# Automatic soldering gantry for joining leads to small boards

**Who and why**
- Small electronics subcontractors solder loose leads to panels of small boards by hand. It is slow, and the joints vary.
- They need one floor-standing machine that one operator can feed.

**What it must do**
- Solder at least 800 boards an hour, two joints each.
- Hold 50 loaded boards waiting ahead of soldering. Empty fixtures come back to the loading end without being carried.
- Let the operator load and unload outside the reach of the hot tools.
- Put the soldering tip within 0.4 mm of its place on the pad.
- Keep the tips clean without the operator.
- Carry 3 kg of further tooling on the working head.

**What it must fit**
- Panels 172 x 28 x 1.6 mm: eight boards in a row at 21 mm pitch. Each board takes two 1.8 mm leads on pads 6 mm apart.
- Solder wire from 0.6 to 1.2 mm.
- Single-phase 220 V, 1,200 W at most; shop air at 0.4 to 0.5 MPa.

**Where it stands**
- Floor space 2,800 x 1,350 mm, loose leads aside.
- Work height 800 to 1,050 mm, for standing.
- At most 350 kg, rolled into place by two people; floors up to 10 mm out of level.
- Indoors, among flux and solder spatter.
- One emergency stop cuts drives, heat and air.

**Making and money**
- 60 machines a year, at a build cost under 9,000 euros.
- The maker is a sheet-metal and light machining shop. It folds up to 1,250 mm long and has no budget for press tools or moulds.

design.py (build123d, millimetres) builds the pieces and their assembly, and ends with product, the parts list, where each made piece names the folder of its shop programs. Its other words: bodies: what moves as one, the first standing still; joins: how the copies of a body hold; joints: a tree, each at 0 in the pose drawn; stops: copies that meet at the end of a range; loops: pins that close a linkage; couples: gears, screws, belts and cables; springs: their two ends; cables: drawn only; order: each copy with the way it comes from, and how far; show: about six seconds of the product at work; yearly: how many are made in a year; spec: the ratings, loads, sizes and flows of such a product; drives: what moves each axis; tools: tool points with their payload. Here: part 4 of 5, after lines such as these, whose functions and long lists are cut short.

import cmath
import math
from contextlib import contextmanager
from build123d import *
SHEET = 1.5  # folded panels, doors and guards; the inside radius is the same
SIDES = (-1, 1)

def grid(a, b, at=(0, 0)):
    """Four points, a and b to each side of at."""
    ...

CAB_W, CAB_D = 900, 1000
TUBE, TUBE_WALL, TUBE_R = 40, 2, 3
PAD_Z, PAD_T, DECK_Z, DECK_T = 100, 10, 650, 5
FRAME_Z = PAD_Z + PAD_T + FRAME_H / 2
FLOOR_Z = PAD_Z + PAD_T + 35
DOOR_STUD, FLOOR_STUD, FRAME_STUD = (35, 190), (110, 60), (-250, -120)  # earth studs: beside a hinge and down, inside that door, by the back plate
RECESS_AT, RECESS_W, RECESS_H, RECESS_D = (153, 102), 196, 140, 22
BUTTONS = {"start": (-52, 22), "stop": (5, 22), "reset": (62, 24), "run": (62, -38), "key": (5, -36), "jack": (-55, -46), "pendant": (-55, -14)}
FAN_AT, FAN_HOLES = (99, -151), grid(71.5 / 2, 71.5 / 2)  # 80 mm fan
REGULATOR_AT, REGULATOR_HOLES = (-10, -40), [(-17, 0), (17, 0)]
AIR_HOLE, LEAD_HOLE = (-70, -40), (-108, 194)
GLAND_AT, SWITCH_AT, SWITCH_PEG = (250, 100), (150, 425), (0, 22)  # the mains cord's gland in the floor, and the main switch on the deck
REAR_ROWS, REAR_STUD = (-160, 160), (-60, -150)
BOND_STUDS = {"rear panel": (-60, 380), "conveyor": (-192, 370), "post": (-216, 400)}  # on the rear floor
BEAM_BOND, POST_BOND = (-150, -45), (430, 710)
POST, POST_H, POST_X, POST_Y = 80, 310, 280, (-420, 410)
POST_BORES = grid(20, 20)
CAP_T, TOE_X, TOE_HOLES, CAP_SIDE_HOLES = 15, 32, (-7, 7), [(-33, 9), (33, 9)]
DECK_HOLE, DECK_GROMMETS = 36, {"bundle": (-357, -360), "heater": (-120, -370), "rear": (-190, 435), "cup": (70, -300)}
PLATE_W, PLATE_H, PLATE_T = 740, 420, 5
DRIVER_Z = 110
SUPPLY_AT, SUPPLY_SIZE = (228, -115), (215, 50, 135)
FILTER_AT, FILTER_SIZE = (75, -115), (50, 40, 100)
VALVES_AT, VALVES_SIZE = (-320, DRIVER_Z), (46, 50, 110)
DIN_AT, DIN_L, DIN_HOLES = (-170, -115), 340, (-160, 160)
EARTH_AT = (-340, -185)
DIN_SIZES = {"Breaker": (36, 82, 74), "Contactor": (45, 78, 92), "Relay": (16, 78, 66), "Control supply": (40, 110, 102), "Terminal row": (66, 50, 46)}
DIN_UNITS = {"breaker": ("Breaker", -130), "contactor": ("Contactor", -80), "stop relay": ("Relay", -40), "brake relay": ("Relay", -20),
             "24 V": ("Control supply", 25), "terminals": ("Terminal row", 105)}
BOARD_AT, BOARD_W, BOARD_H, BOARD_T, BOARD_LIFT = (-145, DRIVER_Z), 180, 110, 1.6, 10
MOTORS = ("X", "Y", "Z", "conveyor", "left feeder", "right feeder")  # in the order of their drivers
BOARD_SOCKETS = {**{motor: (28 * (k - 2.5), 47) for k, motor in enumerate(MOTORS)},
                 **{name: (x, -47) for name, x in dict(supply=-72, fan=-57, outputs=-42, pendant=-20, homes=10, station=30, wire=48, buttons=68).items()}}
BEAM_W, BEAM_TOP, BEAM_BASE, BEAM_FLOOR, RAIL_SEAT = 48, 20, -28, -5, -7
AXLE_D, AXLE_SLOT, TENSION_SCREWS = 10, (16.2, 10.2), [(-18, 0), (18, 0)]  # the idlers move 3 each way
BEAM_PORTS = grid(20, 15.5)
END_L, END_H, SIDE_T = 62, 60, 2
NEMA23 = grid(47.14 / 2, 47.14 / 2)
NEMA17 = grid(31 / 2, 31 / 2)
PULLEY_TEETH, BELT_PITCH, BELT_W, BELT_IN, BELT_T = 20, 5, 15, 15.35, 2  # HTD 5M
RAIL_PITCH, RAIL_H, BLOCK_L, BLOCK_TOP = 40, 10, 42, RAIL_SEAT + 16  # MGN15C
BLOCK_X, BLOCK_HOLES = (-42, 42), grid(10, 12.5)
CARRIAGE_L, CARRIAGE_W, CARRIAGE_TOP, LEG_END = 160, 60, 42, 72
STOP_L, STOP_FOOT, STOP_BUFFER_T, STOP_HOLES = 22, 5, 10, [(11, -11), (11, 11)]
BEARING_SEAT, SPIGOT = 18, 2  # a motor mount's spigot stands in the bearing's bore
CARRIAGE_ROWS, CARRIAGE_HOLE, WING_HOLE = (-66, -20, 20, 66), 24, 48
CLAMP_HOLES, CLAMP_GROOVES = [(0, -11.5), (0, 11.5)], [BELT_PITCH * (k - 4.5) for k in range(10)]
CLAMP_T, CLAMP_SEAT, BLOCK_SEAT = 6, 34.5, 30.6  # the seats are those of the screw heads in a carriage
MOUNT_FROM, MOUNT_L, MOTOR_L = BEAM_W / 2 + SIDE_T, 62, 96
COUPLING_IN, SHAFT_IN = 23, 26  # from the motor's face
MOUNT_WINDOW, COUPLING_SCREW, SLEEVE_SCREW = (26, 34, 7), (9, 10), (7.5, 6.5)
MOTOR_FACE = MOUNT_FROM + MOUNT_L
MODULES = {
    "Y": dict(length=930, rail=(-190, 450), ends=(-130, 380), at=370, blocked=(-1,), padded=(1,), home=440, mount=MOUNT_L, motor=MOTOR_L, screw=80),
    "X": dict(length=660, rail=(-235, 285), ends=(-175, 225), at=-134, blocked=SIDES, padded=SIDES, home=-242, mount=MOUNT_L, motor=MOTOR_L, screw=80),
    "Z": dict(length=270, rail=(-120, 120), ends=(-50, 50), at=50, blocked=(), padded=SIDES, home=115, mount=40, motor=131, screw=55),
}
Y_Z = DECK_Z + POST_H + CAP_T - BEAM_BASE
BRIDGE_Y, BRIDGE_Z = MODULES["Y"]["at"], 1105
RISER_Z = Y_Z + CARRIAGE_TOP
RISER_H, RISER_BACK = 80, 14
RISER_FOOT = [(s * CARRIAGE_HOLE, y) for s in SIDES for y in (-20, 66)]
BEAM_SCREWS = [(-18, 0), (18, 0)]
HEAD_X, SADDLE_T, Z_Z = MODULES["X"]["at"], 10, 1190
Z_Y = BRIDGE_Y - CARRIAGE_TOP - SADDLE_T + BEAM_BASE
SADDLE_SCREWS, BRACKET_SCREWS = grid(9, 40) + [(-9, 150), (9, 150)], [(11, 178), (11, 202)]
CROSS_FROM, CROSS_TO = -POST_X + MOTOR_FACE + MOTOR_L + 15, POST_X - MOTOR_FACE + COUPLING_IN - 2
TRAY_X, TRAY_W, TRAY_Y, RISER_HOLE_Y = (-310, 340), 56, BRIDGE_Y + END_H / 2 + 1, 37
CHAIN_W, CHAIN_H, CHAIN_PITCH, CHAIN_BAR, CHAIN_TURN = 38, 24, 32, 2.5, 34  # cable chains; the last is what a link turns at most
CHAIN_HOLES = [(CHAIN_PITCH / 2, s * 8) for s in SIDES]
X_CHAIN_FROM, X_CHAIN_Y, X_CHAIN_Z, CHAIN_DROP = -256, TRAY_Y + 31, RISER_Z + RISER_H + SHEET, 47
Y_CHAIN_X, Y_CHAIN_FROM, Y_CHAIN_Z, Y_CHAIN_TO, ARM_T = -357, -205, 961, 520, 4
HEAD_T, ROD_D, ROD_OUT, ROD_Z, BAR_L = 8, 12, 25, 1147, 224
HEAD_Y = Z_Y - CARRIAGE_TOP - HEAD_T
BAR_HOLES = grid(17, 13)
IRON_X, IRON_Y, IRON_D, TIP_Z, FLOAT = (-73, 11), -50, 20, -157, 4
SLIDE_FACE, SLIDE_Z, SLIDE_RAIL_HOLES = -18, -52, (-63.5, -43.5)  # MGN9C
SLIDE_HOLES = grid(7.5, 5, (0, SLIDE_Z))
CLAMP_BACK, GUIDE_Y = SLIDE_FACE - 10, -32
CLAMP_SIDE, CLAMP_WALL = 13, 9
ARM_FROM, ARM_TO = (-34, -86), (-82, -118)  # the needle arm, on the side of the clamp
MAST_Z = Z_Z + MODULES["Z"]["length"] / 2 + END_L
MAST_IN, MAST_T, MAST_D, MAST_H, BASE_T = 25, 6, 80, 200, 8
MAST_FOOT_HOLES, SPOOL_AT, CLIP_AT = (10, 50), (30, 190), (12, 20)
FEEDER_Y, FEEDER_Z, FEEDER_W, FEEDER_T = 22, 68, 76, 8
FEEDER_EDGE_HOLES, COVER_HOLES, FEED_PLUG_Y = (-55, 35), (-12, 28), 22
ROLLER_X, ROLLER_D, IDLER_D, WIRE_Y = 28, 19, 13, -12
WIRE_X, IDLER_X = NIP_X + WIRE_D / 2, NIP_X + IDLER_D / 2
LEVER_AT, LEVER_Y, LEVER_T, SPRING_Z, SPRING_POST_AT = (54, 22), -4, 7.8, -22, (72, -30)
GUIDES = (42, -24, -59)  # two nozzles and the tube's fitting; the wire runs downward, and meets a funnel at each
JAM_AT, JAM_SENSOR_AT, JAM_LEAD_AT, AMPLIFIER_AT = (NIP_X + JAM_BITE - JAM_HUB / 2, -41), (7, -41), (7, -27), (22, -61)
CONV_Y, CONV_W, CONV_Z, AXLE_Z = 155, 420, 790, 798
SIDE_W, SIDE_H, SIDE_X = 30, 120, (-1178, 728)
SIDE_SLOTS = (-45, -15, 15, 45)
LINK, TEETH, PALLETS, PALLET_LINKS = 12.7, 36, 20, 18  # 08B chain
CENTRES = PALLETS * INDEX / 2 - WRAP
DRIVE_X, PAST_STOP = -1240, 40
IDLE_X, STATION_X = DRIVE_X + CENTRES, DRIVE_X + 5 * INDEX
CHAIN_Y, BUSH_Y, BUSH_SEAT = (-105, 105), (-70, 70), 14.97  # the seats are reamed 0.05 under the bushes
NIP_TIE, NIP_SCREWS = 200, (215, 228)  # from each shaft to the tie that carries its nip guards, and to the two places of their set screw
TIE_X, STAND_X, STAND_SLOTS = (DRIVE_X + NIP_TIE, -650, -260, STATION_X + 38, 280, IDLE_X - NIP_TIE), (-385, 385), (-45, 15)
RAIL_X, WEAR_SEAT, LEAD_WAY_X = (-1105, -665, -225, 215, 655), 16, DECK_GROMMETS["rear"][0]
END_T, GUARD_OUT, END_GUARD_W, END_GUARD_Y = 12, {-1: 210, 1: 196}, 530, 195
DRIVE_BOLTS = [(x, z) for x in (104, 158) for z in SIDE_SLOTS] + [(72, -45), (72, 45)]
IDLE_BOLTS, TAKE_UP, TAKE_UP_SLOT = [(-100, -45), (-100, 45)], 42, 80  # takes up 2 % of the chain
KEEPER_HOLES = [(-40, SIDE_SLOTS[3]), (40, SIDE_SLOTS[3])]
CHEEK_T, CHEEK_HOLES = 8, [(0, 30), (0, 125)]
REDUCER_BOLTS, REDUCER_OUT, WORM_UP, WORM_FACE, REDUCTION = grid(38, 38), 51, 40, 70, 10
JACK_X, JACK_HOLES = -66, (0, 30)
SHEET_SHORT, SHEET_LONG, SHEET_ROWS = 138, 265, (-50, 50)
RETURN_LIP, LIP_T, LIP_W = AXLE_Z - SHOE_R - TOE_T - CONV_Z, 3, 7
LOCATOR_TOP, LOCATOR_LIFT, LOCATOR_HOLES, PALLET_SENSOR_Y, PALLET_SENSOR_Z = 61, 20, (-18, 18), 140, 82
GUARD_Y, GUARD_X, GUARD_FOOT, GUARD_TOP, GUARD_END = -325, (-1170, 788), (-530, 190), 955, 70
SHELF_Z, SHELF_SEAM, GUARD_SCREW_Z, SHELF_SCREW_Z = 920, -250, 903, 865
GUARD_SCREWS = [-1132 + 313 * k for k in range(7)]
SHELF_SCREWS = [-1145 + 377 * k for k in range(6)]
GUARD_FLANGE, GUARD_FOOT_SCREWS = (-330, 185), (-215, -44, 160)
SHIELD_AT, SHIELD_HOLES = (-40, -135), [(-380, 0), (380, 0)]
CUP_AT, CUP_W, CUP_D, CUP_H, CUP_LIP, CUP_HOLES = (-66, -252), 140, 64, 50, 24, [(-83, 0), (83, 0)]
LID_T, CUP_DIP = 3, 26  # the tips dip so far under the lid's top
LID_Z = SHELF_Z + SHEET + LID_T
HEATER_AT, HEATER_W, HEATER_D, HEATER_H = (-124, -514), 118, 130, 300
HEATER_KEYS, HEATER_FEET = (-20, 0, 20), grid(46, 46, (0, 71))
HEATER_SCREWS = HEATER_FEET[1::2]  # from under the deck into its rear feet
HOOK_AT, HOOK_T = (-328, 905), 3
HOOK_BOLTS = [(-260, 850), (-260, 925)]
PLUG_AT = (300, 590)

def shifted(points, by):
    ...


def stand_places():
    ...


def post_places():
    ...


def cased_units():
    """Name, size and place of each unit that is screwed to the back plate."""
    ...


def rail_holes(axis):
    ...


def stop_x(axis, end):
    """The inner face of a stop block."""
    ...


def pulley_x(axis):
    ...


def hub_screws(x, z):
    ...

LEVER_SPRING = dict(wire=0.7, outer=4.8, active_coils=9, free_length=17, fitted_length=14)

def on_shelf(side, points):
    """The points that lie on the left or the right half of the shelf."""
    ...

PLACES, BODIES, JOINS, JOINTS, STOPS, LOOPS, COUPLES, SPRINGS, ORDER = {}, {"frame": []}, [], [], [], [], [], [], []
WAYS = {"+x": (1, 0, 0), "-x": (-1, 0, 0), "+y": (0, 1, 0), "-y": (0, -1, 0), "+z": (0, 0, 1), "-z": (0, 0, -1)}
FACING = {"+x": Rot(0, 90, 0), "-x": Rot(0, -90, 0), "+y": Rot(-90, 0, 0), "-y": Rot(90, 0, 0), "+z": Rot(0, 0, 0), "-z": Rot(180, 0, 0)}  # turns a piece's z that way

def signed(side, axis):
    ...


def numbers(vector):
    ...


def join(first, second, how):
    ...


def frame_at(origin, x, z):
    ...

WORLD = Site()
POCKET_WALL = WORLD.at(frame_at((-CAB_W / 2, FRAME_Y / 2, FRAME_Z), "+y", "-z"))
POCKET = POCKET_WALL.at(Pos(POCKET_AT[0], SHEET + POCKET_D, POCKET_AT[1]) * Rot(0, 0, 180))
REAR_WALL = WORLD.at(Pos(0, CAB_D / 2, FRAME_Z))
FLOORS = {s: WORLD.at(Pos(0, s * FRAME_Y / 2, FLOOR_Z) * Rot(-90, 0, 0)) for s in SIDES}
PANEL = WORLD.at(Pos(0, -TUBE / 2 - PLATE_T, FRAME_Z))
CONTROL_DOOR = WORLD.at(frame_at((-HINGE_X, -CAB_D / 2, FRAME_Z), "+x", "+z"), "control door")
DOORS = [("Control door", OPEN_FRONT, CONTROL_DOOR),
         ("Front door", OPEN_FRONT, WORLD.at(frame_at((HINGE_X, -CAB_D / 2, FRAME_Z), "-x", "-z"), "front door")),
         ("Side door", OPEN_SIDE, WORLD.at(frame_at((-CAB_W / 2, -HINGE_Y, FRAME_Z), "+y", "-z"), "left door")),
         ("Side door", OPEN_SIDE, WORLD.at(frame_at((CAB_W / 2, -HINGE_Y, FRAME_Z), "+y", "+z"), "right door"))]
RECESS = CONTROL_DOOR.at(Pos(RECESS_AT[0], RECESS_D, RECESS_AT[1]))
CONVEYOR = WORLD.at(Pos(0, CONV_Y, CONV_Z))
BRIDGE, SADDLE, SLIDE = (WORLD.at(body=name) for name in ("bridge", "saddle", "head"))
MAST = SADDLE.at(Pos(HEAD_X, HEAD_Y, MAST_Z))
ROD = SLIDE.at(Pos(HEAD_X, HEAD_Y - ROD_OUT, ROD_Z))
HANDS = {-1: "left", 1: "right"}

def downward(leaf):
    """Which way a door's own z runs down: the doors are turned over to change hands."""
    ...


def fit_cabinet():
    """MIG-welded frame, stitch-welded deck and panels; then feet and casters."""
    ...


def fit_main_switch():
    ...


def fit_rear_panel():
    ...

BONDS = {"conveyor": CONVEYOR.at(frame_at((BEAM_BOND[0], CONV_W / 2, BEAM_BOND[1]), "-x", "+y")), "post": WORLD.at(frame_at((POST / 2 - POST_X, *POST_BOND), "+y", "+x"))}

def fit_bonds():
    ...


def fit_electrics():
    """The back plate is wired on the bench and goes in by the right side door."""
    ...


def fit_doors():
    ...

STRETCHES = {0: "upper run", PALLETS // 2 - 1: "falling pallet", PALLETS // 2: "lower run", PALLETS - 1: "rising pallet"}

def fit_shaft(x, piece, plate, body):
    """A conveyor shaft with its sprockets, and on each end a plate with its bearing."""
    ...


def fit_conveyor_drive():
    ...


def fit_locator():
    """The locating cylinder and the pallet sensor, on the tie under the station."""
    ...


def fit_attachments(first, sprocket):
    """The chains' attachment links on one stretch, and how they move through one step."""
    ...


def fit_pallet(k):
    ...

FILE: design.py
def fit_conveyor():
    beam_y, top, length = (CONV_W - SIDE_W) / 2, SIDE_H / 2, SIDE_X[1] - SIDE_X[0]
    outer = shifted(DRIVE_BOLTS, (DRIVE_X, 0)) + shifted(IDLE_BOLTS, (IDLE_X, 0)) + [(x, z) for x in STAND_X for z in STAND_SLOTS]
    inner = [(x, SIDE_SLOTS[0]) for x in RAIL_X] + shifted(KEEPER_HOLES, (STATION_X, 0))

    def side_beam(s):
        beam, out, inward = CONVEYOR.at(Pos(0, s * beam_y, 0)), signed(s, "y"), signed(-s, "y")
        join(beam.put("Conveyor beam"), *beam.on_face("Beam dowel", out, -s * SIDE_W / 2, [(STAND_X[0], 0)], 40), "press")
        nuts = [Pos(x, s * SIDE_W / 2, z) * FACING[out] for x, z in outer + [BEAM_BOND] * (s > 0)] + [Pos(x, 0, top) for x in RAIL_X]
        beam.put_all("Slot nut", nuts + [Pos(x, -s * SIDE_W / 2, z) * FACING[inward] for x, z in inner], "-x", length + 20)
        beam.put("Front wear rail" if s < 0 else "Rear wear rail", Pos(0, 0, top))
        beam.on_face("Washer M6", "+z", top + WEAR_SEAT, [(x, 0) for x in RAIL_X])
        beam.screws("Cap", 6, 25, "+z", top + WEAR_SEAT + 1.6, [(x, 0) for x in RAIL_X])
        beam.put("Return rail", Pos(RAIL_X[2], -s * SIDE_W / 2, 0) * Rot(0, 0, 90 + 90 * s), "-z")
        beam.put("Pallet keeper", Pos(STATION_X, -s * SIDE_W / 2, 0) * Rot(0, 0, 90 + 90 * s), inward)
        beam.screws("Button", 6, 10, inward, -s * (SIDE_W / 2 + LIP_T), inner)
        beam.on_face("Jack nut", "+x", SIDE_X[1], [(0, SIDE_SLOTS[2])])
        beam.screws("Hex", 8, 70, "+x", IDLE_X + JACK_X - 6 - 5.3, [(0, SIDE_SLOTS[2])])

    with CONVEYOR.group("conveyor", "+z", 400):
        side_beam(-1)
        CONVEYOR.put_all("Cross tie", [Pos(x, 0, 0) for x in TIE_X if x != TIE_X[3]], "+y")
        with CONVEYOR.group("locator", "+y"):
            fit_locator()
        with CONVEYOR.group("rear beam", "+y"):
            side_beam(1)
        CONVEYOR.on_face("Beam grommet", "+y", CONV_W / 2, [(LEAD_WAY_X, 0)], 40)
        for s in SIDES:
            CONVEYOR.screws("Button", 8, 45, signed(s, "y"), s * CONV_W / 2, [(x, 0) for x in TIE_X])
        for s, x in zip(SIDES, (DRIVE_X, IDLE_X)):
            WORLD.put_all("Nip guard", [Pos(x, CONV_Y + y, AXLE_Z) * Rot(0, 0, 90 + 90 * s) for y in CHAIN_Y], signed(s, "x"), 100)
            CONVEYOR.screws("Set", 6, 20, "+z", 40, [(x - s * NIP_SCREWS[0], y) for y in CHAIN_Y])
        with CONVEYOR.group("drive end", "-x", 300):
            driver = fit_shaft(DRIVE_X, "Drive shaft", "Drive end plate", "conveyor")
        with CONVEYOR.group("tension end", "+x", 300):
            idler = fit_shaft(IDLE_X, "Tension shaft", "Tension end plate", "tension shaft")
        for s in SIDES:
            out, face = signed(s, "y"), s * (CONV_W / 2 + END_T)
            CONVEYOR.screws("Button", 6, 20, out, face, shifted(DRIVE_BOLTS, (DRIVE_X, 0)))
            CONVEYOR.on_face("Thick washer", out, face, shifted(IDLE_BOLTS, (IDLE_X, 0)))
            CONVEYOR.screws("Cap", 6, 22, out, face + s * 3, shifted(IDLE_BOLTS, (IDLE_X, 0)))
        fit_conveyor_drive()
        WORLD.put_all("Roller chain", [Pos(DRIVE_X + CENTRES / 2, CONV_Y + y, AXLE_Z) for y in CHAIN_Y], "wound")  # and closed by its connecting link
        COUPLES.append({"follows": "tension shaft", "drive": "conveyor", "between": [idler, driver], "belt": "Roller chain-2"})
        for first in STRETCHES:
            fit_attachments(first, driver)
        for k in range(PALLETS):
            fit_pallet(k)
    for s in SIDES:
        at = [(x, z) for x in STAND_X for z in STAND_SLOTS]
        CONVEYOR.on_face("Thick washer", signed(s, "y"), s * (CONV_W / 2 + 40), at)
        CONVEYOR.screws("Cap", 6, 50, signed(s, "y"), s * (CONV_W / 2 + 43), at)


def fit_stands():
    WORLD.put_all("Conveyor stand", [Pos(x, y, DECK_Z) for x, y in stand_places()])
    WORLD.screws("Cap", 8, 20, "-z", DECK_Z - DECK_T, stand_places(), [("-z", 60), ("-y", CAB_D)])
    for x, y in stand_places():
        stand, side = WORLD.at(Pos(x, y, DECK_Z)), 1 if x < 0 else -1
        way = signed(side, "x")
        stand.put_all("Slot nut", [frame_at((side * 20, *at), "+z", way) for at in CHEEK_HOLES], "+z", 180)
        stand.put("Stand cheek", Pos(side * (20 + CHEEK_T / 2), 0, 0) * Rot(0, 0, 180 * (y < CONV_Y)), way)
        stand.screws("Button", 6, 16, way, side * (20 + CHEEK_T), CHEEK_HOLES)


def fit_guards():
    for s, x in ((-1, DRIVE_X - GUARD_OUT[-1]), (1, IDLE_X + GUARD_OUT[1])):
        lengths = {-1: SHEET_LONG if s < 0 else SHEET_SHORT, 1: SHEET_SHORT}
        with WORLD.group(f"{HANDS[s]} end guard", signed(s, "x"), 300):
            guard = WORLD.put("End guard", Pos(x, END_GUARD_Y, CONV_Z) * Rot(0, 0, 90 + 90 * s))
            for side, length in lengths.items():
                place = frame_at((x, side * (CONV_W / 2 + END_T), 0), signed(-s, "x"), signed(s * side, "z"))
                join(CONVEYOR.put("Long side sheet" if length == SHEET_LONG else "Short side sheet", place, signed(-s, "x")), guard, "weld")  # spot welds
        for side, length in lengths.items():
            CONVEYOR.screws("Button", 4, 10, signed(side, "y"), side * (CONV_W / 2 + END_T + SHEET), [(x - s * (length - 9), z) for z in SHEET_ROWS])
    top = WORLD.at(Pos(0, 0, SHELF_Z))
    for s, hand in HANDS.items():
        with top.group(f"{hand} shelf", "+z", 150):
            sheet = top.put(f"{hand.title()} shelf")
            nuts = top.on_face("Clinch nut", "+y", GUARD_Y + 2 * SHEET, on_shelf(s, [(x, GUARD_SCREW_Z - SHELF_Z) for x in GUARD_SCREWS]))
            for nut in nuts + top.on_face("Clinch nut", "-z", -SHEET, on_shelf(s, shifted(SHIELD_HOLES, SHIELD_AT) + shifted(CUP_HOLES, CUP_AT))):
                join(nut, sheet, "press")
    WORLD.screws("Button", 5, 20, "-y", CONV_Y - CONV_W / 2 - SHEET, [(x, SHELF_SCREW_Z) for x in SHELF_SCREWS])
    top.put("Spatter plate", Pos(*SHIELD_AT))
    top.screws("Button", 5, 16, "+z", 10, shifted(SHIELD_HOLES, SHIELD_AT))
    top.on_face("Panel grommet", "+z", 0, [DECK_GROMMETS["cup"]])
    top.screws("Cap", 5, 8, "+z", 0, shifted(CUP_HOLES, CUP_AT))  # their heads place the cup and its lid
    cup = top.put("Cleaning cup", Pos(*CUP_AT), travel=80)
    join(cup, "Right shelf-1", "rests")
    with top.group("cup lid", "+z"):
        join(WORLD.put("Cup lid", Pos(*CUP_AT, LID_Z)), cup, "rests")
        WORLD.on_face("Blow nozzle", "+z", LID_Z, [CUP_AT])
        WORLD.on_face("Nozzle nut", "-z", LID_Z - LID_T, [CUP_AT])
    WORLD.put("Front guard", Pos(0, GUARD_Y, DECK_Z), "+z", 350)
    WORLD.screws("Button", 5, 8, "-y", GUARD_Y, [(x, GUARD_SCREW_Z) for x in GUARD_SCREWS])
    WORLD.screws("Button", 5, 8, "+z", DECK_Z + SHEET, [(x, GUARD_Y - 14) for x in GUARD_FOOT_SCREWS])


def fit_posts():
    bores, top = [at for post in post_places() for at in shifted(POST_BORES, post)], DECK_Z + POST_H
    WORLD.put_all("Post", [Pos(x, y, DECK_Z) for x, y in post_places()])
    for s in SIDES:
        WORLD.screws("Cap", 8, 20, "-z", DECK_Z - DECK_T, [at for at in bores if s * at[0] > 0], [("-z", 60), (signed(-s, "x"), 120), ("-y", CAB_D)])
    WORLD.put_all("Slot nut", [frame_at((x, POST_Y[0] - POST / 2, z), "+z", "-y") for x, z in HOOK_BOLTS], "+z", 140)
    BONDS["post"].put("Slot nut", Rot(0, 0, 90), "+y", POST_H)
    WORLD.put_all("Post cap", [Pos(x, y, top) for x, y in post_places()])
    WORLD.screws("Cap", 8, 20, "+z", top + CAP_T - 9, bores)


def fit_cover(base, side):
    base.on_face("Bearing cover", signed(side, "y"), side * BEAM_W / 2, [(0, 0)], 50)
    base.screws("Button", 4, 10, signed(side, "y"), side * MOUNT_FROM, NEMA23)


def fit_drive_end(base, end, body, side, motor):
    """An end block with its pulley, shaft, bearings and covers. side: where the shaft stands out."""
    rotor, on_axis = base.at(body=body), frame_at((0, 0, 0), signed(end, "x"), signed(side, "y"))
    housing = base.put("End block", Rot(0, 0, 90 - 90 * end))
    pulley = rotor.put("Pulley", on_axis, signed(-end, "x"))
    shaft = rotor.put("Z pulley shaft" if body == "Z rotor" else "Pulley shaft", on_axis, signed(side, "y"))
    rotor.screws("Set", 4, 8, signed(-end, "x"), -end * 13)
    for s in SIDES:
        out = signed(s, "y")
        seat = Pos(0, s * (BEARING_SEAT - SPIGOT * (s == side)), 0) * FACING[out]
        inner, outer = base.step([rotor.copy("Bearing inner ring", seat), base.copy("Bearing outer ring", seat)], out)
        join(inner, shaft, "press")  # a light k5 fit against a shoulder, drawn at its nominal size
        join(outer, housing, "press")  # a push fit in H7, held by the cover or the spigot and, through the balls, by that shoulder
    fit_cover(base, -side)
    if not motor:
        base.on_face("Bearing shim", signed(side, "y"), side * (BEAM_W / 2 - SPIGOT), [(0, 0)])
        fit_cover(base, side)
    return housing, pulley, shaft


def fit_idler_end(base, end, body):
    housing = base.put("Idler block", Rot(0, 0, 90 - 90 * end))
    pulley, _ = base.step([base.at(body=body).copy("Idler pulley", FACING["+y"]), base.copy("Idler hub", FACING["+y"])], signed(-end, "x"))
    shaft = base.put("Idler shaft", way="+y")
    base.screws("Cap", 4, 35, signed(end, "x"), end * END_L / 2, TENSION_SCREWS)
    for s in SIDES:
        fit_cover(base, s)
    return housing, pulley, shaft


def fit_stop_block(name, stop):
    with stop.group(name, "+z", 40):
        holder, buffer = stop.put("Stop block"), stop.put("Stop buffer", way="-x")
    join(buffer, holder, "glue")
    stop.screws("Cap", 4, 16, "+z", STOP_FOOT, STOP_HOLES)
    return buffer


def fit_module(name, axis, base, carried, drive_end, side, rotor_body, motor=True, bolted=SIDES):
    """One belt module, built on the bench. Gives its coupling."""
    size = MODULES[axis]
    slide, rail_top = base.at(Pos(size["at"], 0, 0), carried), RAIL_SEAT + RAIL_H
    base.put(f"{axis} beam")
    base.put(f"{axis} rail")
    base.screws("Cap", 3, 10, "+z", rail_top - 4.5, [(x, 0) for x in rail_holes(axis)])
    blocks = slide.put_all("Guide block", [Pos(x, 0, 0) for x in BLOCK_X], "+x", size["length"] / 2 - size["at"] + 80)
    buffers = {end: fit_stop_block(f"{name} stop {end:+}", base.at(Pos(stop_x(axis, end), 0, 0) * Rot(0, 0, 90 - 90 * end))) for end in size["blocked"]}
    if motor:
        base.put("Proximity switch", Pos(size["home"], -BEAM_W / 2, 4), "-y")
        base.screws("Cap", 3, 10, "-y", -BEAM_W / 2 - 7, [(size["home"], 4)])
    pulleys, shafts = {}, {}
    for end in SIDES:
        driven, housing = end == drive_end, base.at(Pos(end * pulley_x(axis), 0, 0))
        with base.group(f"{name} {'drive' if driven else 'idler'} end", signed(end, "x")):
            end_block, pulleys[driven], shafts[driven] = fit_drive_end(housing, end, rotor_body, side, motor) if driven else fit_idler_end(housing, end, f"{name} idler")
        if end in bolted:
            housing.screws("Cap", 4, 70, signed(end, "x"), end * END_L / 2, BEAM_PORTS)
        if end in size["padded"]:
            buffer = base.put("Buffer", Pos(end * size["length"] / 2, 0, 0) * Rot(0, 0, 90 - 90 * end))
            join(buffer, end_block, "glue")
            buffers.setdefault(end, buffer)
    clamp = slide.put("Belt clamp", Pos(0, 0, BELT_IN))
    belt = base.put(f"{axis} belt", way="threaded")
    plate = slide.put("Carriage" if axis == "X" else f"{axis} carriage")
    slide.screws("Cap", 3, 25, "+z", BLOCK_SEAT, [at for x in BLOCK_X for at in shifted(BLOCK_HOLES, (x, 0))])
    slide.screws("Cap", 4, 25, "+z", CLAMP_SEAT, CLAMP_HOLES)
    drive = base.at(frame_at((drive_end * pulley_x(axis), 0, 0), signed(-side, "x"), signed(side, "y")))
    rotor, face = drive.at(body=rotor_body), MOUNT_FROM + size["mount"]
    if motor:
        drive.put("Z motor mount" if axis == "Z" else "Motor mount", Pos(0, 0, MOUNT_FROM), travel=80)
    coupling = rotor.put("Coupling", Pos(0, 0, face - COUPLING_IN))
    rotor.screws("Cap", 3, 12, "+y", 4, shifted(hub_screws(*COUPLING_SCREW), (0, face - COUPLING_IN)), [("+y", 30)])
    join(coupling, shafts[True], "clamp")
    if motor:
        drive.step([drive.copy(f"{axis} motor", Pos(0, 0, face)), rotor.copy(f"{axis} rotor", Pos(0, 0, face))], "+z")
        drive.screws("Cap", 4, size["screw"], "+z", face + 5, NEMA23)
        join(coupling, f"{axis} rotor-1", "clamp")
        ends = [x - size["at"] for x in size["ends"]]
        base.joint(axis, "slide", carried, (size["at"], 0, 0), "+x", range=ends)
        STOPS.extend({"joint": axis, "at": at, "between": [plate, buffers[end]]} for end, at in zip(SIDES, ends))
        base.joint(rotor_body, "hinge", rotor_body, (drive_end * pulley_x(axis), 0, 0), "+y")
        COUPLES.append({"follows": rotor_body, "drive": axis, "ratio": 360 / (PULLEY_TEETH * BELT_PITCH), "between": [pulleys[True], clamp], "belt": belt})
    base.joint(f"{name} idler", "hinge", f"{name} idler", (-drive_end * pulley_x(axis), 0, 0), "+y")
    COUPLES.append({"follows": f"{name} idler", "drive": rotor_body, "between": [pulleys[False], pulleys[True]], "belt": belt})
    return coupling


def fit_gantry():
    """The left Y module is the datum. The right one is drawn parallel by running the bridge from end to end, and its toe clamps are tightened last."""
    cap_top = DECK_Z + POST_H + CAP_T
    for s in SIDES:
        base = WORLD.at(frame_at((s * POST_X, 0, Y_Z), "+y", "+z"))
        with WORLD.group(f"Y {HANDS[s]}", "+z" if s < 0 else "+x", 150):
            coupling = fit_module(f"Y {HANDS[s]}", "Y", base, "bridge", 1, s, "Y rotor", motor=s < 0)
        if s < 0:
            cross = WORLD.at(Pos(CROSS_FROM, pulley_x("Y"), Y_Z) * FACING["+x"], "Y rotor")
            join(cross.put("Sleeve coupling", Pos(0, 0, -1)), "Y rotor-1", "clamp")
            join("Sleeve coupling-1", cross.put("Cross shaft"), "clamp")
            cross.screws("Cap", 3, 12, "+y", 4, shifted(hub_screws(*SLEEVE_SCREW), (0, -1)))
        else:
            join(coupling, "Cross shaft-1", "clamp")
        for side in SIDES:
            WORLD.put_all("Toe clamp", [Pos(s * POST_X + side * TOE_X, y, cap_top) * Rot(0, 0, 90 - 90 * side) for y in POST_Y], signed(side, "x"), 30)
        WORLD.screws("Cap", 5, 20, "+z", cap_top + 7.6, [(s * POST_X + side * TOE_X, y + h) for side in SIDES for y in POST_Y for h in TOE_HOLES])
    risers = [BRIDGE.at(Pos(s * POST_X, BRIDGE_Y, RISER_Z)) for s in SIDES]
    for riser in risers:
        riser.put("Riser")
        riser.screws("Cap", 5, 25, "+z", 12, RISER_FOOT)
    with BRIDGE.group("X module", "+z"):
        fit_module("X", "X", BRIDGE.at(frame_at((0, BRIDGE_Y, BRIDGE_Z), "+x", "-y")), "saddle", -1, 1, "X rotor")
    risers[0].put("Chain arm", Pos(0, RISER_BACK - BEAM_BASE, RISER_H), "+y")
    for riser, length, under in zip(risers, (25, 20), (ARM_T, 0)):
        riser.screws("Cap", 5, length, "+y", RISER_BACK - BEAM_BASE + under, shifted(BEAM_SCREWS, (0, BRIDGE_Z - RISER_Z)))
    BRIDGE.put("Chain tray", Pos(0, TRAY_Y, RISER_Z + RISER_H))
    BRIDGE.screws("Button", 4, 10, "+z", X_CHAIN_Z, [(s * POST_X, BRIDGE_Y + RISER_HOLE_Y) for s in SIDES])
    saddle = SADDLE.at(Pos(HEAD_X, BRIDGE_Y - CARRIAGE_TOP, BRIDGE_Z))
    with saddle.group("Z module", "-y"):
        fit_module("Z", "Z", SADDLE.at(frame_at((HEAD_X, Z_Y, Z_Z), "+z", "-y")), "head", 1, 1, "Z rotor", bolted=(-1,))
        MAST.put("Mast base")
        MAST.screws("Cap", 4, 80, "+z", BASE_T, shifted(BEAM_PORTS, (0, Z_Y - HEAD_Y)))
        saddle.put("Saddle plate", way="+y")
        saddle.screws("Cap", 5, 16, "+y", 0, SADDLE_SCREWS)
    saddle.screws("Cap", 5, 20, "-y", -SADDLE_T, grid(CARRIAGE_ROWS[-1], CARRIAGE_HOLE))


def needle_site(iron):
    """At the swivel, with z along the needle, away from the tip, and y toward the arm."""
    lean = math.degrees(math.atan2(IRON_Y - ARM_TO[0], ARM_TO[1] - TIP_Z))
    return iron.at(Pos(0, *ARM_TO) * Rot(lean, 0, 0) * Rot(0, 0, -90))


IRONS = {s: ROD.at(Pos(x, 0, 0), f"{HANDS[s]} iron") for s, x in zip(SIDES, IRON_X)}


def fit_iron(iron):
    hanger = iron.at(body="head")
    holder = hanger.put("Iron hanger")
    join(holder, "Cross rod-1", "clamp")
    hanger.put("Float rail", Pos(0, SLIDE_FACE, 0), "-y")
    hanger.screws("Cap", 3, 10, "-y", SLIDE_FACE - 3, [(0, z) for z in SLIDE_RAIL_HOLES])
    slider = iron.put("Float block", Pos(0, SLIDE_FACE, 0), "-z", 80)
    with iron.group(f"{iron.body} clamp", "-y"):
        clamp = iron.put("Iron clamp")
        iron.put("Needle arm", Pos(CLAMP_SIDE, 0, 0), "+x")
        needle = needle_site(iron)
        needle.put("Needle swivel", Pos(0, CLAMP_SIDE, 0) * FACING["-y"], "-y")
        iron.screws("Button", 4, 10, "+x", CLAMP_SIDE + 3, [ARM_FROM, ARM_TO])
        needle.put("Feed needle", way="-z")
        needle.screws("Set", 4, 6, "-y", -7.5)
    iron.screws("Cap", 3, 12, "-y", CLAMP_BACK - CLAMP_WALL, SLIDE_HOLES)
    spring = hanger.put("Float spring", Pos(0, GUIDE_Y, -30), "-y")
    guide = iron.put("Float guide", Pos(0, GUIDE_Y, 0))
    join(clamp, iron.unit(["Iron body", "Iron sleeve", "Iron heater", "Iron tip"], Pos(0, IRON_Y, 0), travel=200)[0], "clamp")
    iron.screws("Cap", 4, 25, "+x", CLAMP_SIDE, [(IRON_Y - 15, -80)])
    hanger.screws("Cap", 4, 25, "+z", 12, [(0, 11)])
    hanger.joint(iron.body, "slide", iron.body, (0, SLIDE_FACE - 4, SLIDE_Z), "+z", range=[0, FLOAT])
    STOPS.extend([{"joint": iron.body, "at": 0, "between": [guide, holder]}, {"joint": iron.body, "at": FLOAT, "between": [slider, holder]}])
    SPRINGS.append({"copy": spring, "from": [iron.body, iron.point(0, GUIDE_Y, -30)], "to": ["head", iron.point(0, GUIDE_Y, -8)]})


def fit_head():
    plate = SLIDE.at(Pos(HEAD_X, HEAD_Y + HEAD_T, Z_Z + MODULES["Z"]["at"]))
    with plate.group("iron head", "-y"):
        plate.put("Head plate")
        ROD.put("Rod yoke", way="-y")
        ROD.screws("Button", 5, 12, "-y", ROD_OUT - 5, BAR_HOLES)
        for iron in IRONS.values():
            with iron.group(iron.body, "-y"):
                fit_iron(iron)
        ROD.put("Cross rod", way="+x", travel=BAR_L + 10)
        ROD.screws("Set", 5, 6, "-y", -ROD_D / 2 - 6, [(s * (BAR_L / 2 - 6), 0) for s in SIDES])
    plate.screws("Button", 5, 16, "-y", -HEAD_T, [(s * WING_HOLE, z) for s in SIDES for z in CARRIAGE_ROWS[1:]])


def feeder_site(s):
    """On the front of a feeder's plate, at the mast, level with its roller."""
    return MAST.at(Pos(s * (MAST_IN + MAST_T), FEEDER_Y, FEEDER_Z))


def fit_feeder(s):
    feeder, name, out = feeder_site(s), f"{HANDS[s]} feeder", signed(s, "x")
    roller, lever, idler, wheel = (feeder.at(body=body) for body in (name, f"{name} lever", f"{name} idler", f"{name} wheel"))
    flip, front = Rot(0, 0, 90 - 90 * s), LEVER_Y - LEVER_T / 2

    def hand(*points):
        return [(s * x, z) for x, z in points]

    def spot(at, y=0.0):
        return Pos(s * at[0], y, at[1])

    feeder.put("Feeder plate", Pos(0, FEEDER_T / 2, 0) * flip)
    feeder.put_all("Nozzle block", [spot((WIRE_X, z)) for z in GUIDES], "-y")
    feeder.on_face("Feeder grommet", "-y", 0, hand(JAM_LEAD_AT))
    feeder.put("Spring post", spot(SPRING_POST_AT), "-y")
    wheel.on_face("Jam wheel", "-y", -0.1, hand(JAM_AT))
    feeder.on_face("Wheel pivot", "-y", 0, hand(JAM_AT))
    feeder.put("Jam sensor", spot(JAM_SENSOR_AT) * Rot(0, 90 - 90 * s, 0), signed(-s, "x"))
    feeder.screws("Button", 3, 12, "+y", FEEDER_T, hand(*[(WIRE_X, z) for z in GUIDES], SPRING_POST_AT, JAM_SENSOR_AT))
    feeder.put("Sensor box", spot(AMPLIFIER_AT, FEEDER_T), "+y")
    face = spot((ROLLER_X, 0), FEEDER_T) * FACING["+y"]
    feeder.step([feeder.copy("Feed motor", face * flip), roller.copy("Feed rotor", face)], "+y")
    feeder.screws("Button", 3, 12, "-y", 0, hand(*shifted(NEMA17, (ROLLER_X, 0)), AMPLIFIER_AT))
    feeder.put_all("Wire nozzle", [spot((WIRE_X, z), WIRE_Y) for z in GUIDES[:2]], [("+z", 15), ("-y", 40)])
    feeder.put("Tube fitting", spot((WIRE_X, GUIDES[2]), WIRE_Y) * FACING["-z"], "-z")
    driver, = roller.on_face("Feed roller", "-y", 0, hand((ROLLER_X, 0)))
    roller.screws("Set", 3, 5, "+z", 7, [(s * ROLLER_X, -5)])
    with lever.group(lever.body, "-y"):
        arm = lever.put("Pinch lever", Pos(0, LEVER_Y, 0) * flip)
        _, pinch = lever.step([lever.copy("Idler stud", spot((IDLER_X, 0), front) * FACING["-y"]), idler.copy("Idler roller", spot((IDLER_X, 0), front - 1.4) * FACING["-y"])], "-y")
        spring = feeder.put("Lever spring", spot((51, SPRING_Z), LEVER_Y) * FACING[out], out)
    feeder.on_face("Lever pivot", "-y", 0, hand(LEVER_AT))
    seat = 51 + LEVER_SPRING["fitted_length"]
    feeder.put("Feeder cover", spot((FEEDER_W, sum(COVER_HOLES) / 2), FEEDER_T / 2) * Rot(0, 90 - 90 * s, 0), out, 100)
    feeder.screws("Button", 3, 8, out, s * (FEEDER_W + SHEET), [(FEEDER_T / 2, z) for z in COVER_HOLES])
    thumb = feeder.put("Thumb screw", spot((seat, SPRING_Z), LEVER_Y) * FACING[out], out)
    feeder.joint(name, "hinge", name, (s * ROLLER_X, WIRE_Y, 0), signed(s, "y"))
    feeder.joint(lever.body, "hinge", lever.body, (s * LEVER_AT[0], LEVER_Y, LEVER_AT[1]), signed(-s, "y"), range=[0, 3.8])
    lever.joint(idler.body, "hinge", idler.body, (s * IDLER_X, WIRE_Y, 0), signed(s, "y"))
    feeder.joint(wheel.body, "hinge", wheel.body, (s * JAM_AT[0], WIRE_Y, JAM_AT[1]), signed(s, "y"))
    STOPS.extend([{"joint": lever.body, "at": 0, "between": [pinch, driver]}, {"joint": lever.body, "at": 3.8, "between": [arm, thumb]}])
    COUPLES.append({"follows": idler.body, "drive": name, "between": [pinch, driver], "friction": True})  # at work the solder wire lies between them
    SPRINGS.append({"copy": spring, "from": [lever.body, feeder.point(s * 51, LEVER_Y, SPRING_Z)], "to": ["saddle", feeder.point(s * seat, LEVER_Y, SPRING_Z)]})


def fit_mast():
    MAST.on_face("Cable clip", "+z", BASE_T, [CLIP_AT])
    MAST.screws("Button", 4, 8, "+z", BASE_T + 2, [CLIP_AT])
    for s in SIDES:
        out, inward = signed(s, "x"), signed(-s, "x")
        with MAST.group(f"{HANDS[s]} mast side", out):
            fit_feeder(s)
            MAST.put("Mast plate", Pos(s * (MAST_IN + MAST_T / 2), 0, 0), inward)
            MAST.screws("Button", 4, 16, inward, s * MAST_IN, [(FEEDER_Y + FEEDER_T / 2, FEEDER_Z + z) for z in FEEDER_EDGE_HOLES])
            MAST.put("Spool pin", Pos(s * (MAST_IN + MAST_T), *SPOOL_AT) * Rot(0, 0, 90 - 90 * s), out)
            MAST.screws("Button", 6, 16, inward, s * MAST_IN, [SPOOL_AT])
        for y, aside in zip(MAST_FOOT_HOLES, ("-y", "+y")):
            MAST.screws("Button", 4, 16, out, s * (MAST_IN + MAST_T), [(y, BASE_T / 2)], [(aside, 200)])


class DragChain:
    """A cable chain. Its site is at the fixed end, with x along the lower run; end is the first pin of the moving end link."""

    def __init__(self, axis, site, carried, lying, rolling, turn, end):
        self.axis, self.site, self.carried, self.lying, self.rolling, self.turn, self.end = axis, site, carried, lying, rolling, turn, end
        bodies = [site.body] * lying + [f"{axis} chain link {k + 1}" for k in range(rolling)] + [carried]
        self.links = []
        for body, bend in zip(bodies, [0] * lying + self.bends(0)):
            self.links.append(site.at(Rot(0, -bend, 0), body))
            site = self.links[-1].at(Pos(CHAIN_PITCH, 0, 0))

    def bends(self, travel):
        """The angle at each pin: the chain lies straight, bends through sweep, runs on at a slant and bends into its end."""

        def headings(start, sweep):
            return [min(max((k - start) * self.turn, 0), sweep) + max((k - self.rolling) * self.turn + 180 - sweep, 0) for k in range(self.rolling + 1)]

        def miss(start, sweep):
            run = sum(cmath.rect(CHAIN_PITCH, math.radians(h)) for h in [0] * self.lying + headings(start, sweep)[:-1])
            return run - complex(self.end[0] + travel, self.end[1])

        start, sweep = (self.rolling - self.lying + (self.end[0] + travel) / CHAIN_PITCH - 180 / self.turn) / 2, 170
        for _ in range(30):  # Newton's method
            off = miss(start, sweep)
            a, b = (miss(start + 1e-4, sweep) - off) / 1e-4, (miss(start, sweep + 1e-4) - off) / 1e-4
            start, sweep = start - (off / b).imag / (a / b).imag, min(sweep - (off / a).imag / (b / a).imag, 180)
        found = headings(start, sweep)
        return [after - before for before, after in zip([0] + found, found)]

    def move(self, travel):
        turns = zip(self.links[self.lying:-2], self.bends(travel), self.bends(0))
        return {link.body: round(now - drawn, 3) for k, (link, now, drawn) in enumerate(turns) if k != 6}

    def fit(self, way):
        first, *_, last = self.links
        with self.site.group(f"{self.axis} cable chain", way):
            for link in self.links:
                link.put("Chain end" if link in (first, last) else "Chain link", way="opened")  # the links come snapped together
        for link, length in ((first, 10), (last, 6)):
            link.screws("Button", 3, length, "+z", CHAIN_BAR - CHAIN_H / 2, CHAIN_HOLES)
        first.on_face("Lock nut M3", "-z", -CHAIN_H / 2 - SHEET, CHAIN_HOLES, 8)
        for k, (before, link, bend) in enumerate(zip(self.links[self.lying - 1:], self.links[self.lying:-1], self.bends(0))):
            hinge, play = link.at(body=before.body), 3 if k else 0.01
            hinge.joint(link.body, "hinge", link.body, (0, 0, 0), "-y", range=numbers((-play - bend, CHAIN_TURN - bend)), limp=True)
        LOOPS.append({"between": [self.links[-2].body, last.body], "at": last.point(0, 0, 0), "axis": last.way("-y")})


Y_CHAIN = DragChain("Y", WORLD.at(frame_at((Y_CHAIN_X, Y_CHAIN_FROM, Y_CHAIN_Z + CHAIN_H / 2), "+y", "+z")), "bridge", 15, 17, 27,
                    (Y_CHAIN_TO + CHAIN_PITCH - Y_CHAIN_FROM, RISER_Z + RISER_H - ARM_T - CHAIN_H - Y_CHAIN_Z))
X_CHAIN = DragChain("X", BRIDGE.at(Pos(X_CHAIN_FROM, X_CHAIN_Y, X_CHAIN_Z + CHAIN_H / 2)), "saddle", 10, 16, 32,
                    (HEAD_X + CHAIN_PITCH - X_CHAIN_FROM, MAST_Z - CHAIN_DROP - CHAIN_H - X_CHAIN_Z))

def fit_cable_chains():
    post_side = -POST_X - POST / 2
    WORLD.put("Chain shelf", Pos(post_side, 0, Y_CHAIN_Z), "-x")
    WORLD.screws("Button", 4, 10, "-x", post_side - SHEET, [at for y in POST_Y for at in shifted(CAP_SIDE_HOLES, (y, DECK_Z + POST_H))])
    back = SADDLE.at(Pos(HEAD_X, BRIDGE_Y - CARRIAGE_TOP, BRIDGE_Z))
    back.put("Chain bracket", way="+y")
    back.screws("Button", 5, 12, "+y", ARM_T, BRACKET_SCREWS)
    Y_CHAIN.fit([("+y", 100)])
    X_CHAIN.fit([("+x", 700)])


HOOK = WORLD.at(Pos(HOOK_AT[0], POST_Y[0] - POST / 2, HOOK_AT[1]))
STATION = WORLD.at(Pos(*HEATER_AT, DECK_Z))


def fit_operator_units():
    parts = [STATION.copy(f"Controller {part}") for part in ("case", "front", "display", "switch")]
    STATION.step(parts + [STATION.copy("Controller key", Pos(x, 0, 0)) for x in HEATER_KEYS], "-y", 200)
    STATION.screws("Button", 4, 12, "-z", -DECK_T, HEATER_SCREWS, [("-z", 60), ("-y", CAB_D)])
    WORLD.put("Mains plug", Pos(*PLUG_AT), "+y")
    hook = HOOK.put("Pendant bracket", way="-y")
    WORLD.screws("Button", 6, 10, "-y", POST_Y[0] - POST / 2 - HOOK_T, HOOK_BOLTS)
    join(HOOK.unit(["Pendant case", "Pendant screen", "Pendant keypad"], Pos(0, -38, 0), [("+z", 3.75), ("-y", 100)])[0], hook, "rests")


fit_cabinet()
fit_stands()
fit_posts()
fit_main_switch()
fit_electrics()
fit_conveyor()
fit_bonds()
fit_guards()
fit_gantry()
fit_head()
fit_mast()
fit_cable_chains()
fit_operator_units()
fit_doors()
fit_rear_panel()


# ---------------------------------------------------------------- cables and tubes

CABLES = []
JACKET, BLUE, GREY, EARTH, AIR, PTFE = "black rubber", "#5573ad plastic", "#858b98 plastic", "#7fae2a plastic", "#2f7fd0 plastic", "#d5d5da plastic"
BEND = 4.5  # radius, in diameters
UNDER_DECK = DECK_Z - DECK_T - TUBE - 9  # between the back plate and the top tubes


def cable(d, finish, *stretches):
    CABLES.append({"d": d, "finish": finish, "through": [point for stretch in stretches for point in stretch]})


def past(site, at, way):
    return [[site.body, site.point(*at), site.way(way)]]


def laid(site, d, *corners):
    """A stretch of straight runs with rounded corners."""
    spots = [Vector(corner) for corner in corners]
    runs = [b - a for a, b in zip(spots, spots[1:])]
    room = [run.length / (2 if 0 < k < len(runs) - 1 else 1) for k, run in enumerate(runs)]
    cuts = [0] + [min(BEND * d * math.tan(math.radians(a.get_angle(b)) / 2), *room[k:k + 2]) for k, (a, b) in enumerate(zip(runs, runs[1:]))] + [0]
    points = []
    for k, run in enumerate(runs):
        ends = (cuts[k], run.length - cuts[k + 1])
        for far in ends if ends[1] - ends[0] > 1 else ends[:1]:
            points += past(site, spots[k] + run.normalized() * far, run)
    return points


def hung(site, *spots):
    """A stretch that hangs free; the first and last spot only give its directions."""
    return [point for before, at, after in zip(spots, spots[1:], spots[2:]) for point in past(site, at, Vector(after) - Vector(before))]


def strip(size, at, up=0):
    """A place on the terminal strip of a cased unit."""
    return PANEL.point(at[0] - size[0] / 2 + 8, -size[1], at[1] + up)


def driver(motor, use):
    _, size, at = cased_units()[MOTORS.index(motor)]
    return strip(size, at, {"supply": -20, "motor": 0, "signals": 20}[use])


def clamp_of(unit, row, aside=0):
    """A terminal in the upper (1) or lower (-1) row of a unit on the top-hat rail."""
    name, x = DIN_UNITS[unit]
    _, h, depth = DIN_SIZES[name]
    return PANEL.point(DIN_AT[0] + x + aside, 18 - depth, DIN_AT[1] + row * 3 * h / 8)


def socket(name, aside=0):
    x, z = BOARD_SOCKETS[name]
    return PANEL.point(BOARD_AT[0] + x + aside, -BOARD_LIFT - BOARD_T - 2, BOARD_AT[1] + z)


def wire_back_plate():
    """Each lead leaves its terminal forward and runs along one of the lanes between the two rows or above them."""
    leads = [(5, JACKET, clamp_of("breaker", 1), strip(FILTER_SIZE, FILTER_AT, -20)),
             (5, JACKET, strip(FILTER_SIZE, FILTER_AT, 20), clamp_of("contactor", 1, -12)),
             (4, JACKET, strip(FILTER_SIZE, FILTER_AT), clamp_of("24 V", -1, -10)),
             (5, JACKET, clamp_of("contactor", -1), strip(SUPPLY_SIZE, SUPPLY_AT, -45)),
             (3, EARTH, clamp_of("terminals", -1, -28), PANEL.point(EARTH_AT[0] + 14, -1, EARTH_AT[1])),
             (4, BLUE, clamp_of("24 V", 1, 10), clamp_of("terminals", 1, -13)),
             (4, BLUE, clamp_of("terminals", 1, 3), socket("supply")),
             (3, BLUE, clamp_of("terminals", 1, 18), clamp_of("stop relay", 1, 4)),
             (3, BLUE, clamp_of("stop relay", 1, -4), clamp_of("contactor", 1, 2)),
             (3, GREY, clamp_of("stop relay", 1), socket("buttons", 5)),
             (3, GREY, socket("outputs", 2), clamp_of("brake relay", 1, -4)),
             (3, GREY, socket("outputs", -2), strip(VALVES_SIZE, VALVES_AT, -30)),
             (3, GREY, socket("station", 6), strip(VALVES_SIZE, VALVES_AT, 30)),
             (3, BLUE, clamp_of("contactor", 1, 19), strip(VALVES_SIZE, VALVES_AT)),
             (3, GREY, clamp_of("contactor", 1, 8), socket("buttons", 9)),
             (3, BLUE, clamp_of("contactor", 1, 14), clamp_of("brake relay", 1)),
             (3, BLUE, clamp_of("brake relay", 1, 4), driver("Z", "motor"))]
    leads += [(3, GREY, socket("wire", 2 * s), driver(f"{hand} feeder", "motor")) for s, hand in HANDS.items()]
    leads += [(4, BLUE, strip(SUPPLY_SIZE, SUPPLY_AT, 45 - 12 * k), driver(motor, "supply")) for k, motor in enumerate(MOTORS)]
    leads += [(4, GREY, socket(motor), driver(motor, "signals")) for motor in MOTORS]
    for k, (d, finish, a, b) in enumerate(leads):
        y, z = -145 - 6 * (k % 5), FRAME_Z + (5 * (k // 5) - 20 if min(a[2], b[2]) < FRAME_Z + DRIVER_Z else 195 + 5 * (k % 2))
        lane = [(a[0], y, z), (b[0], y, z)] if abs(a[0] - b[0]) > 2 * BEND * d else []
        cable(d, finish, laid(WORLD, d, a, (a[0], y, a[2]), *lane, (b[0], y, b[2]), b))


def wire_mains():
    (x, y, _), z = FLOORS[1].point(GLAND_AT[0], 0, GLAND_AT[1]), FRAME_Z - 170
    live, earth, side = clamp_of("breaker", -1), clamp_of("terminals", -1, -18), PLATE_W / 2 + 20
    line, load = ((SWITCH_AT[0], SWITCH_AT[1] + 12 * s, DECK_Z - DECK_T - 70) for s in SIDES)
    cable(9, JACKET, laid(WORLD, 9, (*PLUG_AT, 14), (x, PLUG_AT[1], 14), (x, y, 14), (x, y, 380), (*line[:2], 480), line))
    cable(9, JACKET, laid(WORLD, 9, load, (*load[:2], z), (side, load[1], z), (side, -200, z), (live[0], -200, z), live))
    cable(3, EARTH, laid(WORLD, 3, (earth[0] + 40, -200, z), (earth[0], -200, z), earth))
    bond, lug = clamp_of("terminals", -1, -23), (FRAME_STUD[0] + 14, FRAME_STUD[1], FLOOR_Z + 3)
    cable(3, EARTH, laid(WORLD, 3, bond, (bond[0], lug[1], bond[2]), (bond[0], *lug[1:]), lug))
    ends = {name: (x + 14, y, FLOOR_Z + 3) for name, (x, y) in BOND_STUDS.items()}
    for (name, bond), aside in zip(BONDS.items(), ((12, 1), (-12, -2))):
        lug, (way,), end = bond.point(0, -17, 2.5), shifted([aside], DECK_GROMMETS["rear"]), ends[name]
        cable(3, EARTH, laid(WORLD, 3, lug, (*way, DECK_Z + 16), (*way, 300), (end[0] + 30, end[1], 200), (end[0] + 30, *end[1:]), end))
    lug, end = REAR_WALL.point(REAR_STUD[0] + 14, -3, REAR_STUD[1]), ends["rear panel"]  # long enough to stand the panel aside
    cable(3, EARTH, laid(WORLD, 3, lug, (lug[0], 250, lug[2]), (end[0] + 40, 250, end[2] + 10), (end[0] + 40, *end[1:]), end))
    for _, _, leaf in DOORS:  # a strap with slack for the door's whole swing
        jamb, down, (x, y) = leaf.at(body="frame"), downward(leaf), FLOOR_STUD
        floor = down * (FRAME_Z - FLOOR_Z - 3)
        cable(3, EARTH, past(leaf, (DOOR_STUD[0] + 14, SHEET + 3, down * DOOR_STUD[1]), (0.3, 1, 0)), past(leaf, (DOOR_STUD[0] + 18, 40, down * 175), (0, 1, -down)),
              past(jamb, (x - 20, y + 5, down * 120), "+x"), past(jamb, (x + 50, y, down * 195), (0, 0, down)), past(jamb, (x + 14, y, floor), "-x"))


def to_deck(d, terminal, x, y, lane):
    """The corners from a terminal on the back plate to below a place in the deck."""
    front = -185 - 8 * lane
    across = [(terminal[0], front, UNDER_DECK), (x, front, UNDER_DECK)] if abs(terminal[0] - x) > 2 * BEND * d else [(terminal[0], front, UNDER_DECK)]
    return [terminal, (terminal[0], front, terminal[2]), *across, (x, y, UNDER_DECK)]


def wire_door():
    """The door's loom hangs in a loop beside the hinges."""
    block_back, socket_back = RECESS_D + SHEET + 42, RECESS_D + 12
    ends = {"stop": (block_back, clamp_of("stop relay", -1, -5)), "key": (block_back, clamp_of("stop relay", -1)), "reset": (block_back, clamp_of("stop relay", -1, 5)),
            "start": (block_back, socket("buttons", -5)), "run": (block_back, socket("buttons", -2)), "jack": (socket_back, socket("buttons", 2)),
            "pendant": (socket_back, socket("pendant"))}
    units = [((RECESS_AT[0] + BUTTONS[name][0], back, RECESS_AT[1] + BUTTONS[name][1]), end) for name, (back, end) in ends.items()]
    units.append(((FAN_AT[0], SHEET + 25, FAN_AT[1] + 39), socket("fan")))
    units.append(((RECESS_AT[0] + BUTTONS["stop"][0] + 3, block_back, RECESS_AT[1] + BUTTONS["stop"][1] - 10), socket("buttons", -8)))  # the stop button's second contact
    leads = [((x + 6 * core, y, z), (end[0] + core, *end[1:])) for (x, y, z), end in units for core in SIDES]
    for k, ((x, y, z), end) in enumerate(leads):
        a, b = 2.2 * (k % 4), 2.2 * (k // 4)
        cable(2, (GREY, BLUE)[k % 2], laid(CONTROL_DOOR, 2, (x, y, z), (x, 82 + b, z), (x, 82 + b, 170 - a), (40 + a, 82 + b, 170 - a), (40 + a, 30 + b, 60), (40 + a, 30 + b, -20)),
              past(WORLD, (a - 355, b - 430, 190), (0.3, 1, 0)),
              laid(WORLD, 2, (a - 350, b - 370, 260), (a - 350, b - 370, 400 + b), (a - 350, a - 200, 400 + b), (end[0], a - 200, end[2]), end))
    hanger, plug = HOOK.point(0, -52, -278), (BUTTONS["pendant"][0], -62, BUTTONS["pendant"][1])
    cable(8, JACKET, past(WORLD, hanger, "-z"),
          hung(WORLD, hanger, (-350, -545, 490), (-376, -560, 342), (-397, -565, 212), (-368, -575, 100), (-309, -610, 20), (-296, -680, 6), (-262, -694, 5), (-236, -655, 6),
               (-222, -578, 50), (-314, -560, 156), (-334, -560, 241), (-315, -570, 347), (-336, -590, 430), (-311, -570, 480)),
          past(RECESS, plug, "+y"))


def wire_conveyor():
    """The conveyor motor, the station's sensors and air, and the Y motor with its home switch."""
    wall, end = POCKET_WALL.point(LEAD_HOLE[0], 0, LEAD_HOLE[1]), driver("conveyor", "motor")
    motor = (DRIVE_X + WORM_FACE + 97, CONV_Y + CONV_W / 2 + END_T + REDUCER_OUT + 47, AXLE_Z + WORM_UP)
    cable(8, JACKET, past(WORLD, motor, "+x"),
          hung(WORLD, motor, (-880, 400, 800), (-580, 380, 785), (-480, 382, 700), (-468, 348, 567), (-470, 313, 453), (-470, 263, 318), (-482, 185, 220), (-505, 130, 185)),
          laid(WORLD, 8, (wall[0] - 8, *wall[1:]), (-390, *wall[1:]), (-390, -230, wall[2]), (end[0], -230, wall[2]), (end[0], -230, end[2]), end))
    x, y = DECK_GROMMETS["rear"]
    ports = [PANEL.point(VALVES_AT[0] + 12, 10 - VALVES_SIZE[1], VALVES_AT[1] + 20 * k - 30) for k in range(4)]
    cylinder, sensor = (STATION_X - 18, CONV_Y + 30), (TIE_X[3] - 30, CONV_Y + PALLET_SENSOR_Y, CONV_Z + PALLET_SENSOR_Z - 6)
    station = [(6, AIR, ports[3], (-4, 0), (*cylinder, CONV_Z - 10)), (6, AIR, ports[2], (4, 0), (*cylinder, CONV_Z + 36)),
               (3.5, GREY, socket("station", -2), (2, -5.8), (*cylinder, CONV_Z + 25)), (3.5, GREY, socket("station", 2), (0, 5.5), sensor),
               (3.5, GREY, socket("station", -6), (-2, -5.8), (*cylinder, CONV_Z + 5))]
    for lane, (d, finish, start, (a, b), end) in enumerate(station):
        inside = (x + a, CONV_Y + CONV_W / 2 - SIDE_W - 18, CONV_Z + b)
        cable(d, finish, laid(WORLD, d, *to_deck(d, start, x + a, y - 6 + b, lane), (x + a, y - 6 + b, CONV_Z + b), inside, (x + a, *end[1:]), end))
    motor, home = (MOTOR_FACE + MOTOR_L - 22 - POST_X, pulley_x("Y"), Y_Z - 35.5), (BEAM_W / 2 + 7 - POST_X, MODULES["Y"]["home"], Y_Z + 14)
    cable(7, JACKET, laid(WORLD, 7, *to_deck(7, driver("Y", "motor"), x + 4, y + 8, 4), (x + 4, y + 8, 750), (*motor[:2], 900), motor))
    cable(3.5, GREY, laid(WORLD, 3.5, *to_deck(3.5, socket("homes"), x - 8, home[1], 5), (x - 8, *home[1:]), home))
    x, y = DECK_GROMMETS["cup"]  # the tube's bow lets the cup's lid be laid aside
    cable(6, AIR, laid(WORLD, 6, *to_deck(6, ports[1], x, y, 3), (x, y, SHELF_Z + 2)), past(WORLD, (x - 25, y, SHELF_Z + 27), "-x"),
          past(WORLD, (CUP_AT[0] + 28, y, LID_Z + 11), "-x"), laid(WORLD, 6, *[(CUP_AT[0], CUP_AT[1] - out, LID_Z + 11) for out in (20, 11)]))
    outlet = [POCKET.point(at, y, AIR_HOLE[1]) for at, y in ((REGULATOR_AT[0] - 38, SHEET + 22), (AIR_HOLE[0], SHEET + 22), (AIR_HOLE[0], -40))]
    cable(6, AIR, laid(WORLD, 6, *to_deck(6, ports[0], *outlet[2][:2], 5), *outlet[::-1]))


# diameter, and place in the cable chains: across them and toward the inside of the Y chain's bend, but the outside of the X chain's
LANES = {"X": (7, 10.5, 0), "Z": (7, 3, -3), "Z home": (3.5, 3, 4), "X home": (3.5, -10.5, 5.5),
         "left feeder": (4.5, -3.5, -3), "right feeder": (4.5, -3.5, 3), "left iron": (5, -10, -5), "right iron": (5, -10, 0.5)}
# the bundle from the deck to the Y chain: place, direction and side
RISE = [((Y_CHAIN_X, y, z), (0, on, up), WAYS["-x"])
        for y, z, on, up in ((-386, 696, -1, 0.8), (-420, 740, -0.3, 1), (-417, 878, 0.45, 1), (-374, 939, 1, 0.85), (-300, 972, 1, 0.12))]


def section(at, way, side):
    """A place across the bundle: x along it, y and z as in LANES."""
    return Plane(at, way, Vector(way).cross(Vector(side))).location


def bundle(name, *start):
    """From start inside the cabinet, up beside the left front post and through the Y chain; what goes to the saddle runs on through the X chain."""
    d, a, b = LANES[name]

    def stations(site, *rows):
        return [point for row in rows for point in past(site.at(section(*row)), (0, a, b), "+x")]

    def links(chain, hand):
        return [point for link in chain.links[:1] + chain.links[chain.lying - 1:] for point in past(link, (CHAIN_PITCH / 2, hand * a, hand * b), "+x")]

    (x, y), left = DECK_GROMMETS["bundle"], WAYS["-x"]
    inside = start if len(start) > 1 else to_deck(d, *start, x - a, y - b, 6 + list(LANES).index(name))[:-1]
    points = laid(WORLD, d, *inside, (x - a, y - b, UNDER_DECK), (x - a, y - b, DECK_Z))
    points += stations(WORLD, *RISE) + links(Y_CHAIN, 1)
    if name != "X home":
        points += stations(BRIDGE, ((x, Y_CHAIN_TO, 1111), WAYS["-y"], left), ((x, 487, 1144), WAYS["+z"], left))
    if not name.startswith("X"):
        points += stations(BRIDGE, ((x + 8, 453, 1177), (0.5, -1, 0), left), ((-306, X_CHAIN_Y, 1160), (1, 0, -0.6), WAYS["-y"]))
        points += past(X_CHAIN.links[0], (0, -a, -b), "+x") + links(X_CHAIN, -1) + past(X_CHAIN.links[-1], (CHAIN_PITCH + 6, -a, -b), "+x")
    return points


def wire_gantry():
    x_motor = (-pulley_x("X"), BRIDGE_Y + 33, BRIDGE_Z + MOTOR_FACE + MOTOR_L - 36)
    cable(7, BLUE, bundle("X", driver("X", "motor")), past(BRIDGE, (-368, 440, 1200), (0, -1, 0.5)), past(BRIDGE, x_motor, "+z"))
    x_home, (_, a, b) = (MODULES["X"]["home"], BRIDGE_Y + 4, BRIDGE_Z - BEAM_W / 2 - 4), LANES["X home"]
    mouth = Y_CHAIN.links[-1].point(CHAIN_PITCH, a, b)
    cable(3.5, GREY, bundle("X home", socket("homes", -3)), laid(BRIDGE, 3.5, mouth, (mouth[0], 470, mouth[2]), (x_home[0], 470, x_home[2]), x_home))
    z_motor = (36 - MOUNT_FROM - MODULES["Z"]["mount"] - MODULES["Z"]["motor"], Z_Y - HEAD_Y + 33, -END_L / 2)
    z_home = (BEAM_W / 2 + 4, Z_Y - HEAD_Y + 4, Z_Z + MODULES["Z"]["home"] - MAST_Z)
    cable(7, BLUE, bundle("Z", driver("Z", "motor")), past(MAST, (-60, 135, -46), (-0.5, -1, 0.2)), past(MAST, z_motor, "-x"))
    cable(3.5, GREY, bundle("Z home", socket("homes", 3)), past(MAST, (-26, 168, -58), "-y"), past(MAST, (38, 92, z_home[2]), "-y"), past(MAST, z_home, "-y"))
